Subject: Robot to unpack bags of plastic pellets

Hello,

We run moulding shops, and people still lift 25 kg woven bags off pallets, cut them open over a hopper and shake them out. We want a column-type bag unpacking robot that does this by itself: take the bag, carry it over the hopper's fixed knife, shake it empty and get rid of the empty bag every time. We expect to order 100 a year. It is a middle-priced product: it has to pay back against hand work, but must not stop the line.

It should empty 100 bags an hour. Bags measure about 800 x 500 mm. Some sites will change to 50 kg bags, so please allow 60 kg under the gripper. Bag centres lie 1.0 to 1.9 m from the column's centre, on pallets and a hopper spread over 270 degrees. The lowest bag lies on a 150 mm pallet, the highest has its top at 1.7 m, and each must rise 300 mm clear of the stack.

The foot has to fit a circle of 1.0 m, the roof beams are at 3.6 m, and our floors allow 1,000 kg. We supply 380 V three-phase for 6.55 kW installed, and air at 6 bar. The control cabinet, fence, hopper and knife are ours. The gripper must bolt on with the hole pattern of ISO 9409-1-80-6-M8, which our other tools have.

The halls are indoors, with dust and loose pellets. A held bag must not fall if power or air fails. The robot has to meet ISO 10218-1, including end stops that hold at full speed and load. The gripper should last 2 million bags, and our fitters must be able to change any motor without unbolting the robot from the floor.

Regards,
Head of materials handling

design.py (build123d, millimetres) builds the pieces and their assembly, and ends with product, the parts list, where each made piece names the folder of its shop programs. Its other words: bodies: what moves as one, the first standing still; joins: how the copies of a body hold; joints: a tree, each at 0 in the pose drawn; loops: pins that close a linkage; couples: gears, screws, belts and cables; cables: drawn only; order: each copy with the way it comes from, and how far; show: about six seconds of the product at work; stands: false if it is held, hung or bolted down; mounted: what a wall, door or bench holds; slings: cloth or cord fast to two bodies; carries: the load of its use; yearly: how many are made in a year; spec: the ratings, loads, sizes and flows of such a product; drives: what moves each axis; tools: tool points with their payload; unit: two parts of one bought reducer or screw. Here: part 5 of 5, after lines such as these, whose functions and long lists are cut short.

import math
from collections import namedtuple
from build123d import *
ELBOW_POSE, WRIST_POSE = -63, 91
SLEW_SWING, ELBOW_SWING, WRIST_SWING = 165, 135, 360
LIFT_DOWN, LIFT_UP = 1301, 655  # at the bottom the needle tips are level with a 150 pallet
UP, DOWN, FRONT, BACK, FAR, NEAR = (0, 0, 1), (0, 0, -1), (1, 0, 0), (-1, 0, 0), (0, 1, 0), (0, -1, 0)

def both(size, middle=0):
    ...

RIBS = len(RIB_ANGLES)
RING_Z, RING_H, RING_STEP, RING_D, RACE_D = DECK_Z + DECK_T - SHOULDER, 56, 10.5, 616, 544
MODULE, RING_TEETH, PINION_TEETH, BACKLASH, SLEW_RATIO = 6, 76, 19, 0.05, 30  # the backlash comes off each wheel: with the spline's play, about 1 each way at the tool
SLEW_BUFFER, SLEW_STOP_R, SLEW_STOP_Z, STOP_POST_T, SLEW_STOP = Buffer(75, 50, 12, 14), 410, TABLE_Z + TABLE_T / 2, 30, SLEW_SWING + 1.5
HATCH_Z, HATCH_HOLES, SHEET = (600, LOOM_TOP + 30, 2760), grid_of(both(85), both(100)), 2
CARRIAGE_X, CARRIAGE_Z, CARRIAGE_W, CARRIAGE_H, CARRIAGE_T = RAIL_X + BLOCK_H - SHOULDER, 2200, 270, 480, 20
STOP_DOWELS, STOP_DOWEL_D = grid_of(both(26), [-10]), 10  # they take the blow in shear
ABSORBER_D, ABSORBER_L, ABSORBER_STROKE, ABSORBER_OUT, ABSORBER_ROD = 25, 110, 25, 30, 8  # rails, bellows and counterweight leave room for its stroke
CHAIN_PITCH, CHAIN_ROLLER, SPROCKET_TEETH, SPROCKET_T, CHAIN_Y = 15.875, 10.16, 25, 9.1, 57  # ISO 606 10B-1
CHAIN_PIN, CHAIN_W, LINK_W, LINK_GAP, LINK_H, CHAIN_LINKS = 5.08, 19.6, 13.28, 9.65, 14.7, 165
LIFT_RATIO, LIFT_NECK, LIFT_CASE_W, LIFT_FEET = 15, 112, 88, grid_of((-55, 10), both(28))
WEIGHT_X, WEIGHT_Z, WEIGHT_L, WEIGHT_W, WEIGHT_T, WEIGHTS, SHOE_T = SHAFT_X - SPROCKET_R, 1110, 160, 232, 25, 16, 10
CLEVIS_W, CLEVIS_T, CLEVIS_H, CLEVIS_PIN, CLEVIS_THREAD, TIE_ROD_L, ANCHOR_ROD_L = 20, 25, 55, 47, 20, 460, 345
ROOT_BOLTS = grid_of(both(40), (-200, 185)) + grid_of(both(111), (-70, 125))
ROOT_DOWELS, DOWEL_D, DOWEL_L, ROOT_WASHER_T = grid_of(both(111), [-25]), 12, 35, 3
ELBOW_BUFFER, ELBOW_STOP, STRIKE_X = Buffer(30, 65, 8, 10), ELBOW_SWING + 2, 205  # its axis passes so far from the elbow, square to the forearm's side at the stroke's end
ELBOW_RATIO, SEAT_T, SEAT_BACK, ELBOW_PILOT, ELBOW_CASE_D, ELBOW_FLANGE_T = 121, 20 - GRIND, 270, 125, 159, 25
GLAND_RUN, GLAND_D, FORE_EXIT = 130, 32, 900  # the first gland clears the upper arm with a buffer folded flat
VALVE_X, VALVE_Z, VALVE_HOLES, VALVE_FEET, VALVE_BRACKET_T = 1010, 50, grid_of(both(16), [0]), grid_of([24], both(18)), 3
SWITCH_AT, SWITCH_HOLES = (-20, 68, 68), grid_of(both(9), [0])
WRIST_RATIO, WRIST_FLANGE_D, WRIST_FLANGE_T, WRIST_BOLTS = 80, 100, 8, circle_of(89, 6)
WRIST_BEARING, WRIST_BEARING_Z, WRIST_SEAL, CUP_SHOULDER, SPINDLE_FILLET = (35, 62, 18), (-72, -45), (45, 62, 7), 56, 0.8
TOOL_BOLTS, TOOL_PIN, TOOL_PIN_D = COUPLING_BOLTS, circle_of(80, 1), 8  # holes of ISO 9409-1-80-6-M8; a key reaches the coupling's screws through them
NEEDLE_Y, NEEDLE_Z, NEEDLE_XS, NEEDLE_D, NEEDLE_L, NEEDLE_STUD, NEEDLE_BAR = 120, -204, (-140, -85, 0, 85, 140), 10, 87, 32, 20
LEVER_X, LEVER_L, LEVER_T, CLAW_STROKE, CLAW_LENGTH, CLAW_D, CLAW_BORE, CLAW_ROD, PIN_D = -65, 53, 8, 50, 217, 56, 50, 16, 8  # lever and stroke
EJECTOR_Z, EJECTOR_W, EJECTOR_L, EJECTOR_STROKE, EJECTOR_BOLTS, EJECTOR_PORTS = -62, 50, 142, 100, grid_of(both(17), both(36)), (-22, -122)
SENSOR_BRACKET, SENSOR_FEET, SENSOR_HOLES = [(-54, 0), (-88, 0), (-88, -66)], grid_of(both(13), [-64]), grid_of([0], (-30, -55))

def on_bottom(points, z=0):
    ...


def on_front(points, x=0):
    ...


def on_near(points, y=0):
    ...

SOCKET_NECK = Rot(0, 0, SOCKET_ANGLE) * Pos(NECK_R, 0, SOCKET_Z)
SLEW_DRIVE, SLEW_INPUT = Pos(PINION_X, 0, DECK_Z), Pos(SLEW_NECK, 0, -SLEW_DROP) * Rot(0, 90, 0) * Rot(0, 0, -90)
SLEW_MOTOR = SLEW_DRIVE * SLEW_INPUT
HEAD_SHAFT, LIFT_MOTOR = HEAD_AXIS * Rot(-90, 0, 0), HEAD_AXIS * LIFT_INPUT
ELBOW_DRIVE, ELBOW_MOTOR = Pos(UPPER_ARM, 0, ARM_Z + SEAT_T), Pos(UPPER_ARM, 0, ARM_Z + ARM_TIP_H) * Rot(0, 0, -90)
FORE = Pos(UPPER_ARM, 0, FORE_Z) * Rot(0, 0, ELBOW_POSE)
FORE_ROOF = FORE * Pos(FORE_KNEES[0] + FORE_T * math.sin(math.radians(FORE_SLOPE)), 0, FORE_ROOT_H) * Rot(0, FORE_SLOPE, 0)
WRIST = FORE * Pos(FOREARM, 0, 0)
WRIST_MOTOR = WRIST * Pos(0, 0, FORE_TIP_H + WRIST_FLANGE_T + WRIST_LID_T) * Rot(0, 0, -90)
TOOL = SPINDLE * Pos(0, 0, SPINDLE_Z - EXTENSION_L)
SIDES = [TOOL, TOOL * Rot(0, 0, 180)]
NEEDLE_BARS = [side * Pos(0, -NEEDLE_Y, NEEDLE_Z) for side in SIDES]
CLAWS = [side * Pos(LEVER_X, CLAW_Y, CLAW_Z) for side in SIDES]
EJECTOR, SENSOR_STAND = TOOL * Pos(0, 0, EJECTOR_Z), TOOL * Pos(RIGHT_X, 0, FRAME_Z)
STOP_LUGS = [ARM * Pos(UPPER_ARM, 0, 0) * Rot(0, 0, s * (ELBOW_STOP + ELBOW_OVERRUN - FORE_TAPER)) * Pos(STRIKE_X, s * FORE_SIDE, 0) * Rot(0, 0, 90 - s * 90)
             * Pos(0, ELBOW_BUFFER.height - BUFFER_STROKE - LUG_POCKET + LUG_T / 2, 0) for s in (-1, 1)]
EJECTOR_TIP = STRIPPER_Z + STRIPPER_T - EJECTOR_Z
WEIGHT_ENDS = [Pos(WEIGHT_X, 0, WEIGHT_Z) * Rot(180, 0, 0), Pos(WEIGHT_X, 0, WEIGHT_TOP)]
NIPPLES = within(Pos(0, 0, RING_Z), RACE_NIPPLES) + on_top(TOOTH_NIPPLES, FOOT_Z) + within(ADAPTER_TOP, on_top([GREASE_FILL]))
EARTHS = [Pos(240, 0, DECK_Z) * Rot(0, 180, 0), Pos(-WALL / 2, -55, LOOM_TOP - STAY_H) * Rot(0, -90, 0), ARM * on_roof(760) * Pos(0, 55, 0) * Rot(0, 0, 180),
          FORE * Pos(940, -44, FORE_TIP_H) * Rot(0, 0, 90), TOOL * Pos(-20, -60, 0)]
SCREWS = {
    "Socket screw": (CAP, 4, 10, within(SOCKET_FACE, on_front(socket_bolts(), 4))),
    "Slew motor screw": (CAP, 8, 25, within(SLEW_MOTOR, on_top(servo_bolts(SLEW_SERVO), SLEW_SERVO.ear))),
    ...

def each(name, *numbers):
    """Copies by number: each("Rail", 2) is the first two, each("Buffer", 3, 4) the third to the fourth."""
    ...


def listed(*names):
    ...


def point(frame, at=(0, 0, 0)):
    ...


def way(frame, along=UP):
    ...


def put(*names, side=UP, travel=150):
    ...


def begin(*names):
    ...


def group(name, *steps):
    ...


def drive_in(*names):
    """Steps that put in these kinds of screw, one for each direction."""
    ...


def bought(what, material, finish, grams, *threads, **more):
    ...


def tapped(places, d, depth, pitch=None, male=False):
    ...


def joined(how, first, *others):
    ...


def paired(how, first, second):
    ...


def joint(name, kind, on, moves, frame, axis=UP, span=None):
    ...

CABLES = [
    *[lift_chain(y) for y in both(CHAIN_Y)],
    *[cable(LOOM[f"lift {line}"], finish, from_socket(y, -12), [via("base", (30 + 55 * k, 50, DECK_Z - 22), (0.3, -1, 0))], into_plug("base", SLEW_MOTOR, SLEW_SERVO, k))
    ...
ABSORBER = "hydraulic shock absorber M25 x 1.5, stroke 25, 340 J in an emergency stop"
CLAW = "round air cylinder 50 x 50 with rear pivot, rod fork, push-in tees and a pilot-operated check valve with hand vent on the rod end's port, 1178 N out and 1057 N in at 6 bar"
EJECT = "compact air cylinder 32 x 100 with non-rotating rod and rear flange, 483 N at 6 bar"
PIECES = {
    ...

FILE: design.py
    "Buffer": bought("aluminium crash tube buffer 30 x 65 with M8 stud, single use, 520 J over 40 mm, 13 kN mean and 16 kN peak", "aluminium 6063-T6", "black paint", 33,
                     tapped([Pos()], ELBOW_BUFFER.thread, ELBOW_BUFFER.stud, male=True)),
    "Slew buffer": bought("polyurethane buffer 75 x 50 with steel face and M12 stud, 500 J over 25 mm", "TPU", "black rubber", 420,
                          tapped([Pos()], SLEW_BUFFER.thread, SLEW_BUFFER.stud, male=True)),
    "Shock absorber": bought(ABSORBER, "steel", "blackened steel", 270, tapped([Pos(0, 0, -12)], ABSORBER_D, ABSORBER_L - 12, 1.5, True)),
    "Absorber rod": bought(ABSORBER, "steel", "chrome", 37),
    "Chain end": bought(f"end of a roller chain ISO 606 10B-1, {CHAIN_LINKS} pitches, 22.2 kN; two ends to a chain", "steel", "blackened steel", 16),
    "Limit switch": bought("flat inductive proximity sensor 24 V, 4 mm range", "PBT-GF30", "yellow plastic", 20),
    "Socket": bought("heavy-duty modular connector socket size 16B, keyed, 500 V, 6 x 40 A, 6 x 16 A, 6 x 10 A and earth", "aluminium A380", "grey paint", 260),
    "Signal socket": bought("heavy-duty connector socket size 10B, keyed, 250 V, 42 x 10 A", "aluminium A380", "grey paint", 200),
    "Air inlet": bought("bulkhead push-in fitting 8 mm, M16 x 1.5", "brass", "nickel", 35, tapped([Pos()], 16, 8, 1.5, True)),
    "Oil pump": bought("lubrication pump 24 V 20 W with timer, 0.7 l", "aluminium and PC", "#b9b39a plastic", 2200),
    "Oil nozzle": bought("chain oiling nozzle with M6 stud", "brass", "brass", 16, tapped([Pos()], 6, 9, male=True)),
    "Grommet": bought("rubber grommet for an 18 mm hole, 6 mm panel", "rubber NBR", "black rubber", 2),
    "Lead bush": bought("rubber grommet for a 12 mm hole, 15 mm panel", "rubber NBR", "black rubber", 2),
    "Loom clamp": bought("split cable clamp insert 64 x 20, twelve ways", "rubber NBR", "black rubber", 65),
    "Earth lug": bought("serrated ring terminal M5", "copper", "tin", 3),
    "Shoe washer": bought("extra large washer ISO 7094 6.6 x 22 x 2", "steel", "zinc steel", 5.4),
    "Grease manifold": bought("grease distributor, four outlets, with nipple", "brass", "brass", 260),
    "Hood gland": bought("conduit bush M25 x 1.5", "PA6", "black plastic", 8, tapped([Pos()], 25, 10, 1.5, True)),
    "Conduit gland": bought("conduit gland M32 x 1.5", "PA6", "black plastic", 20, tapped([Pos()], GLAND_D, 8, 1.5, True)),
    "Gland nut": bought("gland lock nut M32 x 1.5", "PA6", "black plastic", 3, tapped([Pos()], GLAND_D, 5, 1.5)),
    "Conduit clip": bought("conduit saddle clip 30", "PA6", "white plastic", 25),
    "Valve block": bought("manifold with two 5/2 solenoid valves, two coils each, inlet check valve and silencers, 24 V 3 W", "aluminium", "#cfcabf paint", 620, tapped(on_front(VALVE_HOLES), 4, 10)),
    "Pressure switch": bought("air pressure switch 24 V, 1 to 10 bar", "aluminium and PBT", "aluminium", 55, tapped(on_bottom(SWITCH_HOLES), 4, 8)),
    "Claw cylinder": bought(CLAW, "stainless steel 304 and aluminium", "aluminium", 680),
    "Claw rod": bought(CLAW, "stainless steel", "chrome", 340),
    "Ejector cylinder": bought(EJECT, "aluminium", "aluminium", 630),
    "Ejector rod": bought(EJECT, "stainless steel", "chrome", 240, tapped(on_bottom([(0, 0)], EJECTOR_TIP), 8, 15)),
    "Ejector post": bought("aluminium spacer 7 x 12 x 52", "aluminium", "aluminium", 11),
    "Bush": bought("flanged plain bush 12 x 14 x 12, flange 20, plastic", "acetal (POM)", "dark grey plastic", 1),
    "Yoke pin": bought("clevis pin 8 x 78 with groove", "steel", "zinc steel", 32),
    "Fork pin": bought("clevis pin 8 x 21 with groove", "steel", "zinc steel", 10),
    "Pin clip": {"bought": "DIN6799 6"},
    "Bag sensor": bought("photoelectric proximity sensor 24 V", "PBT-GF30", "black plastic", 20, tapped(on_near(SENSOR_HOLES), 3, 12)),
    "Tie rod": {"bought": f"ROD M12x{TIE_ROD_L}"},
    "Tension rod": {"bought": f"ROD M12x{ANCHOR_ROD_L}"},
    "Tie rod nut": {"bought": "ISO4032 M12"},
    "Tension nut": {"bought": "ISO4032 M12"},
    "Duct nut": {"bought": "CLINCH M4"},
    "Spacer nut": {"bought": "ISO7040 M8"},
    "Needle nut": {"bought": "ISO7040 M8", "finish": "stainless steel"},
    "Chain pin": bought("hardened chain anchor pin 5.08 x 28 with head and groove, for 10B", "hardened steel", "ground steel", 5),
    "Chain pin clip": {"bought": "DIN6799 4"},
    "Root washer": {"bought": "ISO7089 M16", "finish": "blackened steel"},
    "Root dowel": {"bought": f"ISO2338 {DOWEL_D}x{DOWEL_L}"},
    "Foot dowel": {"bought": f"ISO2338 {DOWEL_D}x{DOWEL_L}"},
    "Stop dowel": {"bought": f"ISO2338 {STOP_DOWEL_D}x{DOWEL_L}"},
    "Tool dowel": {"bought": f"ISO2338 {TOOL_PIN_D}x20"},
    **{name: {"bought": f"{standard} M{m}x{length}", "finish": "blackened steel" if m >= 10 else "zinc steel"} for name, (standard, m, length, _) in SCREWS.items()},
}

BODIES = {
    "base": listed("Floor plate"),
    "slew pinion": listed("Slew pinion", "Slew reducer output", "Pinion washer", "Pinion screw"),

    "column": listed(
        "Slewing ring inner", "Turntable", "Turntable screw", "Pinion cover", "Pinion cover screw", ("Grease nipple", 3, 4), "Loom clamp-2", "Grommet", ("Oil nozzle", 2),
        "Foot flange", "Foot screw", ("Foot dowel", 2), "Column near half", "Column far half", "Loom tube", "Tube stay", ("Parking pad", 2), ("Parking plug", 2), "Screw plug-1",
        "Rail plate", "Top flange", ("Guide bar", 2), "Cable duct", "Duct cover", "Duct screw", ("Hatch cover", len(HATCH_Z)), "Hatch screw", "Oil pump", "Pump screw", ("Rail", 2),
        "Rail screw", ("Datum strip", 2), ("Lift stop", 2), ("Stop dowel", 4), "Stop screw", ("Shock absorber", 2), ("Absorber rod", 2), ("Limit switch", 2), "Switch screw", "Head plate", "Head screw", "Head foot screw",
        "Lift reducer case", "Lift motor", "Lift brake", "Lift encoder", "Lift motor screw", "Hood wrap", "Hood near side", "Hood far side", "Hood gland",
        "Hood screw", "Top frame", "Cap screw", ("Hood bar", 2), ("Hood front", 2), "Wrap screw", "Skirt screw", ("Duct nut", 2), "Lead bush",
        "Earth lug-2", "Earth screw-2", "End frame-1", "Foot frame screw", "Bellows below", "Bellows above", "Drag chain", "Drag bracket",
        "Drag bracket screw", "Fixed end screw"),
    "head shaft": listed("Head shaft", ("Shaft key", 4), ("Sprocket", 2), "Sprocket screw", "Lift reducer output"),
    "counterweight": listed(
        ("Weight plate", WEIGHTS - 2), ("Weight end plate", 2), ("Weight shoe", 4), ("Shoe washer", 8), "Shoe screw", ("Tie rod", 2), ("Tie rod nut", 6), ("Chain clevis", 2),
        ("Clevis screw", 2), ("Chain end", 2), ("Chain pin", 2), ("Chain pin clip", 2)),
    "upper arm": listed(
        "Carriage plate", ("Rail block", 4), "Block screw", "Chain anchor", "Chain anchor screw", ("Tension rod", 2), ("Tension sleeve", 2), ("Tension nut", 4), ("Chain clevis", 3, 4),
        ("Clevis screw", 3, 4), ("Chain end", 3, 4), ("Chain pin", 3, 4), ("Chain pin clip", 3, 4), ("Root washer", 8), "Earth lug-3", "Earth screw-3",
        "Grease manifold", "Manifold screw", ("End frame", 2, 3), "Frame screw", "Root flange", ("Root dowel", 2), "Root screw", ("Upper arm web", 2), "Upper arm roof",
        "Upper arm floor", "Upper arm nose", "Elbow seat", "Gusset", ("Side rib", 2), "Drag tab", "Moving end link", "Moving end screw", ("Stop lug", 2), ("Buffer", 2), "Conduit clip",
        "Conduit guide", "Clip screw", "Elbow reducer case", "Elbow adapter", "Elbow screw", "Elbow motor", "Elbow brake", "Elbow encoder", "Elbow motor screw",
        "Elbow O-ring", "Elbow seal", "Grease nipple-5", "Screw plug-2", "Upper arm bulkhead"),
    "forearm": listed(
        "Elbow reducer output", ("Forearm side", 2), "Forearm floor", "Forearm roof", "Forearm hub", "Wrist plate", "Forearm tail", "Forearm nose", "Forearm rib", ("Strike plate", 2), "Hub screw", "Screw plug-3",
        "Switch shelf", "Pressure switch", "Pressure switch screw", "Wrist encoder", "Earth lug-4", "Earth screw-4",
        "Hub cover", "Hub cover screw", ("Conduit gland", 3), "Gland nut", "Valve bracket", "Valve bracket screw", "Valve block", "Valve screw", "Wrist housing",
        ("Wrist bearing outer", 2), "Wrist seal", "Wrist reducer case", "Wrist screw", "Wrist motor", "Wrist motor screw"),
    "gripper": listed(
        "Wrist spindle", ("Wrist bearing inner", 2), "Lock nut", "Wrist reducer output", "Wrist extension", "Coupling screw", "Tool dowel", "Tool plate", "Tool ring", "Tool screw",
        "Spacer bar", "Step plate", "Spacer screw", ("Spacer nut", 2), ("Cross bar", 2), "Cross bar screw", ("Tall upright", 2), ("Short upright", 2), "Eye screw",
        "Gripper frame", "Upright screw", ("Hanger", 4), "Hanger screw", ("Bush", 4), ("Cylinder yoke", 2), "Yoke screw", ("Yoke pin", 2), ("Pin clip", 2),
        ("Ejector post", 4), "Ejector cylinder", "Ejector screw", "Sensor bracket", "Sensor bracket screw", "Bag sensor", "Sensor screw", "Earth lug-5", "Earth screw-5"),
    "stripper": listed("Ejector rod", "Stripper", "Stripper screw"),
    **{f"{axis.lower()} rotor": listed(f"{axis} rotor", f"{axis} reducer input") for axis in ("Slew", "Lift", "Wrist")},
    "elbow rotor": listed("Elbow rotor", "Elbow reducer input", "Input gear screw"),
    **{f"needles {k}": listed(f"Needle bar-{k}", f"Lever-{k}", ("Needle", 5 * k - 4, 5 * k), ("Needle nut", 5 * k - 4, 5 * k)) for k in (1, 2)},
    **{f"cylinder {k}": listed(f"Claw cylinder-{k}") for k in (1, 2)},
    **{f"rod {k}": listed(f"Claw rod-{k}", f"Fork pin-{k}", f"Pin clip-{k + 2}") for k in (1, 2)},
}

# Steel is MAG welded; the hood's frame and the stainless levers are TIG welded
# Plates with seats are clamped flat for welding; the column's three long seams balance about its middle, and its strips and bars are only stitched on
# Base, column and arms are then stress-relieved and straightened to 0.3, and the seats of each are ground in one holding. Each plate stands here on its own
JOINS = [
    *joined("weld", "Drum", "Floor plate", "Deck", "Socket neck", "Stop post", ("Base rib", RIBS)),
    *joined("weld", "Floor plate", "Stop post", ("Base rib", RIBS)),
    *joined("weld", "Deck", "Stop post", ("Base rib", RIBS)),
    *joined("weld", "Socket neck", "Socket plate"),
    *joined("weld", "Column near half", "Column far half", "Rail plate", "Foot flange", "Top flange", "Guide bar-1", "Cable duct", "Tube stay", "Parking pad-1"),
    *joined("weld", "Column far half", "Rail plate", "Foot flange", "Top flange", "Guide bar-2", "Parking pad-2"),
    *joined("weld", "Loom tube", "Foot flange", "Tube stay"),
    *joined("weld", "Rail plate", "Foot flange", "Top flange", ("Datum strip", 2)),
    *joined("weld", "Hood near side", ("Hood bar", 2), "Hood front-1"),
    *joined("weld", "Hood far side", ("Hood bar", 2), "Hood front-2"),
    *joined("weld", ("Upper arm web", 2), "Root flange", "Upper arm floor", "Upper arm roof", "Upper arm nose", "Elbow seat"),
    *joined("weld", "Root flange", "Upper arm floor", "Upper arm roof", "Gusset", ("Side rib", 2)),
    *joined("weld", "Upper arm floor", "Elbow seat", "Gusset"),
    *joined("weld", "Elbow seat", ("Stop lug", 2)),  # fillets with a leg of 10, all round
    *joined("weld", "Upper arm nose", "Elbow seat", "Upper arm roof"),
    *joined("weld", "Upper arm bulkhead", "Elbow seat", ("Upper arm web", 2), "Upper arm roof"),  # to the roof through the elbow's openings
    *joined("weld", "Upper arm web-1", "Drag tab"),
    *paired("weld", ("Upper arm web", 2), ("Side rib", 2)),
    *joined("weld", ("Forearm side", 2), "Forearm floor", "Forearm roof", "Forearm hub", "Wrist plate", "Forearm tail", "Forearm nose"),
    *joined("weld", "Forearm hub", "Forearm roof", "Forearm tail"),
    *joined("weld", "Wrist plate", "Forearm roof", "Forearm nose"),
    *joined("weld", "Forearm floor", "Forearm tail", "Forearm nose"),
    *joined("weld", "Forearm rib", "Forearm floor", ("Strike plate", 2)),
    *paired("weld", ("Forearm side", 2), ("Strike plate", 2)),
    *joined("weld", "Forearm floor", ("Strike plate", 2)),
    *joined("weld", "Forearm side-2", "Switch shelf"),
    *paired("weld", ("Needle bar", 2), ("Lever", 2)),  # fillets with a leg of 4, all round on both faces, their toes dressed with the torch
    *joined("glue", "Bellows below", ("End frame", 2)),
    *joined("glue", "Bellows above", "End frame-3", "Top frame"),
    *joined("snap", "Drag chain", "Moving end link"),
    *joined("press", "Cable duct", ("Duct nut", 2)),
    *joined("press", "Cable sleeve", "Loom clamp-1"),
    *joined("press", "Loom tube", "Loom clamp-2"),
    *paired("press", ("Parking pad", 2), ("Parking plug", 2)),
    *joined("press", "Turntable", ("Foot dowel", 2)),
    *joined("press", "Rail plate", ("Stop dowel", 4)),
    *joined("press", "Elbow adapter", "Elbow seal"),
    *joined("press", "Carriage plate", ("Root dowel", 2)),
    *joined("press", "Wrist housing", ("Wrist bearing outer", 2), "Wrist seal"),
    *joined("press", "Wrist extension", "Tool dowel"),
    *joined("press", "Tool plate", "Tool ring"),
    *paired("press", ("Hanger", 4), ("Bush", 4)),
]


def reducer_parts(axis):
    return [f"{axis} reducer {part}" for part in ("case", "output", "input")]


def motor_parts(axis):
    return [f"{axis} {part}" for part in ("motor", "rotor", "brake", "encoder") if f"{axis} {part}" in PIECES]


def motor_steps(axis, face):
    return [put(*motor_parts(axis), side=way(face)), *drive_in(f"{axis} motor screw")]


def chain_steps(*clevises):
    return [put(("Chain end", *clevises), travel=40), put(("Clevis screw", *clevises), ("Chain pin", *clevises), side=NEAR, travel=40),
            put(("Chain pin clip", *clevises), side=DOWN, travel=15)]


def claw_steps(k, side, hangers):
    needles = (5 * k - 4, 5 * k)
    return [
        *[group(f"hanger {n}", begin(f"Hanger-{n}"), put(f"Bush-{n}", side=way(TOOL, FRONT if n < 3 else BACK))) for n in hangers],
        group(f"claw {k}", begin(f"Needle bar-{k}"), put(f"Lever-{k}", side=way(side, BACK)), put(("Needle", *needles), side=DOWN), put(("Needle nut", *needles)),
              *[put(f"@hanger {n}", side=way(TOOL, BACK if n < 3 else FRONT)) for n in hangers],
              put(f"Claw cylinder-{k}", f"Claw rod-{k}"), put(f"Cylinder yoke-{k}"), put(f"Yoke pin-{k}", f"Fork pin-{k}", side=way(side, FRONT), travel=70),
              put(f"Pin clip-{k}", side=DOWN, travel=20), put(f"Pin clip-{k + 2}", side=way(side, NEAR), travel=20)),
        put(f"@claw {k}", side=DOWN)]


ORDER = [
    begin("Floor plate"), put("Drum"), put("Socket neck", side=way(SOCKET_NECK, FRONT)), put("Socket plate", side=way(SOCKET_NECK, FRONT)),
    put(("Base rib", RIBS), "Stop post", travel=300), put("Deck"),
    put("Earth lug-1", side=DOWN, travel=260), put("Earth screw-1", side=DOWN, travel=260),
    put("Cable sleeve", side=DOWN, travel=350), *drive_in("Sleeve screw"), put("Loom clamp-1", side=DOWN, travel=260),
    put(*reducer_parts("Slew"), side=DOWN, travel=350), *drive_in("Slew reducer screw"), put("Slew pinion"), put("Pinion washer"), *drive_in("Pinion screw"),
    put("Slewing ring outer", "Slewing ring inner"), *drive_in("Ring screw"), put("Turntable"), *drive_in("Turntable screw"),
    put("Pinion cover", ("Foot dowel", 2)), *drive_in("Pinion cover screw"), *[put(f"Grease nipple-{k}", side=way(place), travel=30) for k, place in enumerate(NIPPLES[:4], 1)],
    {"put": listed(*motor_parts("Slew")), "path": [[60, 0, 0], [0, 0, 10], [400, 0, 0]]}, put("Slew motor screw", side=FRONT, travel=520),
    put("Service cover", side=FRONT, travel=200), *drive_in("Service cover screw"),
    put("Socket", "Signal socket", "Air inlet", side=way(SOCKET_NECK, FRONT)), *drive_in("Socket screw"), put("Slew buffer-1", side=NEAR), put("Slew buffer-2", side=FAR),
    group("duct", begin("Cable duct"), put(("Duct nut", 2), side=FAR)),
    group("column", begin("Column near half"), put("Guide bar-1", "Tube stay", side=FAR), put("Loom tube", side=FAR), put("@duct", side=NEAR), put("Parking pad-1", side=NEAR),
          group("far half", begin("Column far half"), put("Guide bar-2", side=NEAR), put("Parking pad-2", side=FAR)), put("@far half", side=FAR),
          put("Rail plate", side=FRONT), put(("Datum strip", 2), side=FRONT), put("Foot flange", side=DOWN), put("Top flange"),
          put(("Rail", 2), ("Stop dowel", 4), side=FRONT), *drive_in("Rail screw"), put(("Rail block", 4), travel=1400),
          put(("Lift stop", 2), ("Limit switch", 2), "Lead bush", side=FRONT), *drive_in("Stop screw", "Switch screw"),
          put("Shock absorber-1", "Absorber rod-1"), put("Shock absorber-2", "Absorber rod-2", side=DOWN)),
    put("@column"), *drive_in("Foot screw"), put("Earth lug-2", "Screw plug-1", side=BACK), put("Earth screw-2", side=BACK),
    {"put": ["Loom clamp-2"], "path": [[0, 0, 40], [-150, 0, 0]]},
    # The counterweight is lowered on its chains onto the parking bar; their other ends are pinned to the carriage as it is offered to the blocks
    group("counterweight", begin("Weight end plate-1"), *[put(plate) for plate in each("Weight plate", WEIGHTS - 2)], put("Weight end plate-2"),
          put(("Tie rod", 2), travel=500), put(("Tie rod nut", 2)), put(("Tie rod nut", 3, 4), side=DOWN), put(("Tie rod nut", 5, 6), side=DOWN), put(("Chain clevis", 2)),
          *chain_steps(1, 2), put(("Weight shoe", 2), side=DOWN), put(("Weight shoe", 3, 4)),
          put(("Shoe washer", 4), side=DOWN), put(("Shoe washer", 5, 8)), *drive_in("Shoe screw")),
    put("@counterweight", travel=2100),
    group("head", begin("Head shaft"), put(("Shaft key", 4), side=FRONT), put(*reducer_parts("Lift"), side=FAR, travel=200),
          put("Sprocket-1", side=NEAR), put("Sprocket-2", side=FAR), *drive_in("Sprocket screw"),
          group("head plate", begin("Head plate"), put(("Oil nozzle", 2))), put("@head plate", side=DOWN), *drive_in("Head foot screw")),
    put("@head"), *drive_in("Head screw"),
    group("carriage", begin("Chain anchor"), put(("Tension rod", 2), travel=400), put(("Tension sleeve", 2), side=DOWN, travel=300),
          put(("Tension nut", 2), side=DOWN), put(("Tension nut", 3, 4), side=DOWN), put(("Chain clevis", 3, 4)), *chain_steps(3, 4),
          put("Carriage plate", side=FRONT), *drive_in("Chain anchor screw"), put(("Root dowel", 2), side=FRONT)),
    put("@carriage", side=FRONT), *drive_in("Block screw"), put("Parking plug-1", side=NEAR), put("Parking plug-2", side=FAR),
    group("hood", begin("Hood near side"), put(("Hood bar", 2), "Hood front-1", side=FAR), put("Hood far side", side=FAR), put("Hood front-2", side=FRONT)),
    put("@hood", travel=400), *drive_in("Hood screw"), put("Hood gland", side=NEAR),
    put(*motor_parts("Lift"), side=BACK, travel=400), put("Lift motor screw", side=BACK, travel=400),
    put("Hood wrap", side=BACK, travel=500), put("Top frame"), *drive_in("Cap screw", "Wrap screw", "Skirt screw"),
    put(("End frame", 3), side=FRONT), *drive_in("Foot frame screw", "Frame screw"), put("Bellows below", "Bellows above", side=FRONT),
    put("Grease manifold", side=FRONT), *drive_in("Manifold screw"),
    group("upper arm", begin("Upper arm floor"), put("Elbow seat"), put(("Upper arm web", 2)), put("Upper arm bulkhead"), put("Upper arm nose", side=FRONT), put("Upper arm roof"),
          put("Root flange", side=BACK), put("Gusset", "Stop lug-1", side=DOWN), put("Stop lug-2", side=DOWN), put("Side rib-1", "Drag tab", side=NEAR), put("Side rib-2", side=FAR)),
    put("@upper arm", side=FRONT),
    *[{"put": [f"{name}-{k}"], "path": [[50, 0, 0], [0, math.copysign(250, y), 0]]} for name in ("Root washer", "Root screw") for k, (y, _) in enumerate(ROOT_BOLTS, 1)],
    *[put(f"Buffer-{k}", side=way(lug, NEAR)) for k, lug in enumerate(STOP_LUGS, 1)],
    put("Elbow reducer case", "Elbow reducer output", travel=200), put("Elbow O-ring"), put("Elbow adapter"), *drive_in("Elbow screw"),
    put("Elbow seal", "Grease nipple-5", "Screw plug-2"), put("Screw plug-3", side=DOWN),
    group("elbow motor", begin(*motor_parts("Elbow")), put("Elbow reducer input", side=DOWN), *drive_in("Input gear screw")),
    put("@elbow motor"), *drive_in("Elbow motor screw"),
    put("Conduit clip", "Conduit guide"), *drive_in("Clip screw"),
    group("forearm", begin("Forearm floor"), put(("Forearm side", 2)), put(("Strike plate", 2)), put("Forearm tail", "Forearm nose", "Forearm rib"),
          put("Forearm hub", "Wrist plate"), put("Forearm roof", "Switch shelf")),
    put("@forearm", side=DOWN), *drive_in("Hub screw"), put("Hub cover", side=DOWN), *drive_in("Hub cover screw"), put(("Conduit gland", 2), side=way(FORE_ROOF)),
    put("Valve bracket"), *drive_in("Valve bracket screw"), put("Conduit gland-3"), put("Gland nut", side=DOWN, travel=30), put("Valve block", side=way(FORE, NEAR)), *drive_in("Valve screw"),
    put("Pressure switch"), *drive_in("Pressure switch screw"),
    group("wrist", begin("Wrist housing"), put("Wrist bearing outer-1", "Wrist bearing inner-1", side=DOWN), put("Wrist bearing outer-2", "Wrist bearing inner-2"),
          put("Wrist seal", side=DOWN)),
    put("@wrist", travel=200), put("Wrist spindle", side=DOWN), put("Lock nut"), put(*reducer_parts("Wrist")), *drive_in("Wrist screw"), *motor_steps("Wrist", WRIST_MOTOR),
    put("Wrist extension", side=DOWN), *drive_in("Coupling screw"), put("Tool dowel", side=DOWN),
    group("gripper head", begin("Tool plate"), put("Tool ring"), put("Spacer bar", "Cross bar-1", side=DOWN), put("Step plate", side=DOWN), *drive_in("Spacer screw"),
          put(("Spacer nut", 2), side=DOWN), put("Cross bar-2", side=DOWN), *drive_in("Cross bar screw")),
    put("@gripper head", side=DOWN), *drive_in("Tool screw"),
    put(("Ejector post", 4), side=DOWN), put("Ejector cylinder", "Ejector rod", side=DOWN), *drive_in("Ejector screw"),
    group("gripper frame", begin("Gripper frame"), put(("Tall upright", 2), ("Short upright", 2)), *drive_in("Upright screw"),
          put("Sensor bracket", side=DOWN), *drive_in("Sensor bracket screw"), put("Bag sensor", side=DOWN), *drive_in("Sensor screw"),
          *claw_steps(1, SIDES[0], (1, 3)), *claw_steps(2, SIDES[1], (2, 4)), *drive_in("Hanger screw", "Yoke screw")),
    put("@gripper frame", side=DOWN, travel=250), *drive_in("Eye screw"), put("Stripper", side=DOWN), *drive_in("Stripper screw"),
    put(("Earth lug", 3, 5), travel=60), put(("Earth screw", 4, 5), travel=60), put("Earth screw-3", side=way(EARTHS[2])),
    put("Drag bracket", side=NEAR), *drive_in("Drag bracket screw"), put("Moving end link", side=NEAR), *drive_in("Moving end screw"),
    put("Drag chain", side=NEAR), *drive_in("Fixed end screw"),
    put("Duct cover", side=NEAR), *drive_in("Duct screw"), put(("Hatch cover", len(HATCH_Z)), "Oil pump", "Grommet", side=BACK), *drive_in("Hatch screw", "Pump screw"),
]

product = {
    "name": "Column-type bag unpacking robot",
    "yearly": 100,
    "pieces": PIECES,
    "bodies": BODIES,
    "joins": JOINS,
    "joints": [
        joint("slew", "hinge", "base", "column", Pos(0, 0, RING_Z + RING_H / 2), span=both(SLEW_SWING)),
        joint("lift", "slide", "column", "upper arm", Pos(CARRIAGE_X, 0, CARRIAGE_Z), span=(-LIFT_DOWN, LIFT_UP)),
        joint("elbow", "hinge", "upper arm", "forearm", ELBOW_DRIVE, span=both(ELBOW_SWING, -ELBOW_POSE)),
        joint("wrist", "hinge", "forearm", "gripper", WRIST * Pos(0, 0, WRIST_BEARING_Z[1]), span=both(WRIST_SWING)),
        joint("slew pinion", "hinge", "base", "slew pinion", SLEW_DRIVE),
        joint("slew rotor", "hinge", "base", "slew rotor", SLEW_MOTOR),
        joint("head shaft", "hinge", "column", "head shaft", HEAD_SHAFT),
        joint("lift rotor", "hinge", "column", "lift rotor", LIFT_MOTOR),
        joint("counterweight", "slide", "column", "counterweight", WEIGHT_ENDS[1], span=(-LIFT_UP, LIFT_DOWN)),
        joint("elbow rotor", "hinge", "upper arm", "elbow rotor", ELBOW_MOTOR),
        joint("wrist rotor", "hinge", "forearm", "wrist rotor", WRIST_MOTOR),
        joint("strip", "slide", "gripper", "stripper", EJECTOR, DOWN, (0, EJECTOR_STROKE)),
        # The cylinders' strokes bound these hinges, through the loops
        *[joint(f"needles {k}", "hinge", "gripper", f"needles {k}", bar, FRONT) for k, bar in enumerate(NEEDLE_BARS, 1)],
        *[joint(f"cylinder {k}", "hinge", "gripper", f"cylinder {k}", claw, FRONT) for k, claw in enumerate(CLAWS, 1)],
        *[joint(f"grip {k}", "slide", f"cylinder {k}", f"rod {k}", claw, FAR, (0, CLAW_STROKE)) for k, claw in enumerate(CLAWS, 1)],
    ],
    "loops": [{"between": [f"rod {k}", f"needles {k}"], "at": point(claw, (0, -CLAW_LENGTH, 0)), "axis": way(claw, FRONT)} for k, claw in enumerate(CLAWS, 1)],
    "couples": [
        {"follows": "slew pinion", "drive": "slew", "ratio": RING_TEETH / PINION_TEETH, "between": ["Slew pinion-1", "Slewing ring inner-1"]},
        {"follows": "head shaft", "drive": "lift", "ratio": -360 / (SPROCKET_TEETH * CHAIN_PITCH), "cable": True},
        {"follows": "counterweight", "drive": "lift", "ratio": -1, "cable": True},
        *[{"follows": f"{axis.lower()} rotor", "drive": output, "ratio": ratio, "between": [f"{axis} reducer input-1", f"{axis} reducer output-1"], "unit": True}
          for axis, output, ratio in (("Slew", "slew pinion", SLEW_RATIO), ("Lift", "head shaft", LIFT_RATIO), ("Elbow", "elbow", ELBOW_RATIO), ("Wrist", "wrist", WRIST_RATIO))],
    ],
    "slings": [[copy, "column", "upper arm"] for copy in listed("Bellows below", "Bellows above", "Drag chain")],
    # Peaks are the torque limits set in the drives; at them the splines of slew and wrist bear 41 and 45 MPa
    # Ramps in the controller: the lift 4 m/s2, which keeps the chains taut and the elbow's bearings at 1570 N m with the rated load;
    #   slew and elbow 150 and 300 degrees/s2 with a 25 kg bag, and half of that with the rated load: together they ask up to 670 N m of the elbow
    # Speed limits set in the drives: the motors could turn slew and elbow at 75 and 148 degrees/s, but their stops couldn't then take a drive that isn't cut
    # End stops, with the rated load at full speed and the drive's thrust: the slew's buffers take 258 + 195 J, the lift's absorbers 180 + 135 J, the elbow's crash tubes 336 + 135 J
    "drives": [
        {"joint": "slew", "by": ["Slew motor-1", "Slew rotor-1"], "rated": 1400, "peak": 3200, "speed": 55, "brake": True},
        {"joint": "lift", "by": ["Lift motor-1", "Lift rotor-1"], "rated": 3000, "peak": 5400, "speed": 880, "brake": True},
        {"joint": "elbow", "by": ["Elbow motor-1", "Elbow rotor-1"], "rated": 230, "peak": 690, "speed": 135, "brake": True},
        {"joint": "wrist", "by": ["Wrist motor-1", "Wrist rotor-1"], "rated": 70, "peak": 105, "speed": 225},
        *[{"joint": f"grip {k}", "by": [f"Claw cylinder-{k}", f"Claw rod-{k}"], "rated": 1050, "peak": 1170, "speed": 250} for k in (1, 2)],
        {"joint": "strip", "by": ["Ejector cylinder-1", "Ejector rod-1"], "rated": 360, "peak": 480, "speed": 300},
    ],
    "tools": [{"on": "Gripper frame-1", "at": point(TOOL, (0, 0, NEEDLE_Z - NEEDLE_L / 2)), "payload_kg": 72}],  # about 88 kg with the gripper
    # Supply rails, all from the cabinet. The power socket takes 6 phases at 40 A, 6 at 16 A, three brake pairs and earth;
    # the signal socket takes 39 of 42: four encoders of 6 cores and a screen, 4 inputs, 5 outputs, 24 V and 0 V
    #   380 V three-phase, 32 A: the slew drive (9 A, 20 A peak) and the lift drive (11 A, 22 A peak), each on a cable of 10 with 4 x 1.5 + 2 x 0.5 mm2
    #   220 V, 10 A: the elbow drive (4.4 A, 13 A peak) on a cable of 8 with 4 x 0.75 + 2 x 0.34 mm2, and the wrist drive (2.8 A, 6 A peak) on one with 4 x 0.75 mm2
    #   5 V from each drive, 0.2 A: its motor's absolute encoder, on a screened cable of 6 with pairs for supply, data and battery
    #   24 V, 6 A: the spring-applied brakes of slew, lift (1 A each) and elbow (0.5 A), each from its drive's brake relay by the thin pair in its power cable;
    #     two limit switches (inputs 1 and 2, cables of 4); the oil pump (0.8 A, output 5, a cable of 4);
    #     four valve coils (0.13 A each, outputs 1 to 4) and the bag sensor and pressure switch (inputs 3 and 4) on one cable of 6
    #   Earth: a core in each motor's cable, and a green and yellow lead from the power socket to the earth screw of each link
    #   Air, 6 bar: the inlet, a tube of 8 to the valve block, four tubes of 6 to the cylinders; the valves and the check valve hold the grip if power or air fails,
    #     and a check valve on each claw cylinder holds it if a hose tears
    #   Each drive has its own breaker in the cabinet, and guards its motor against overload
    #   The stop buttons and the gate switch belong to the cabinet and fence. Their safety relay gives a category 1 stop: the drives brake on their path
    #     into the braking resistor, and after 1 s its delayed contacts cut all four drives and the three brakes' supply. A drive that is cut shorts its motor's windings.
    #   If power fails or a drive trips at full speed and rated load, the brakes alone stop the slew in 10 degrees, the elbow in 54 and the lift in 96 mm
    # All lines are robot cable for drag chains and for 180 degrees of twist a metre; between the loom's two clamps they twist 162 degrees a metre
    # The gripper's loop winds round the extension
    "cables": CABLES,
    "order": ORDER,
    "show": [
        {"move": {"slew": -30, "elbow": -20, "wrist": 45, "lift": -600}, "seconds": 1.1},
        {"move": {"grip 1": CLAW_STROKE, "grip 2": CLAW_STROKE}, "seconds": 0.3},
        {"move": {"lift": -350}, "seconds": 0.65},
        {"move": {"slew": 20, "elbow": 30, "wrist": -45, "lift": 450}, "seconds": 1.5},
        {"move": {"lift": 150}, "seconds": 0.7},
        {"move": {"lift": 210}, "seconds": 0.3},
        {"move": {"lift": 150}, "seconds": 0.3},
        {"move": {"slew": 50, "elbow": 90, "wrist": 0, "lift": 300}, "seconds": 1.1},
        {"move": {"grip 1": 0, "grip 2": 0}, "seconds": 0.3},
        {"move": {"strip": EJECTOR_STROKE}, "seconds": 0.5},
        {"move": {"slew": 0, "elbow": 0, "lift": 0, "strip": 0}, "seconds": 1.5},
    ],
    "carries": [{"on": ["Needle bar-1", "Needle bar-2"], "newtons": 700}],
    "stands": False,
    "mounted": ["Floor plate-1"],
    "spec": {"size": [None, None, 3250], "grams": 800000, "volts": 380, "watts": 6550},
}
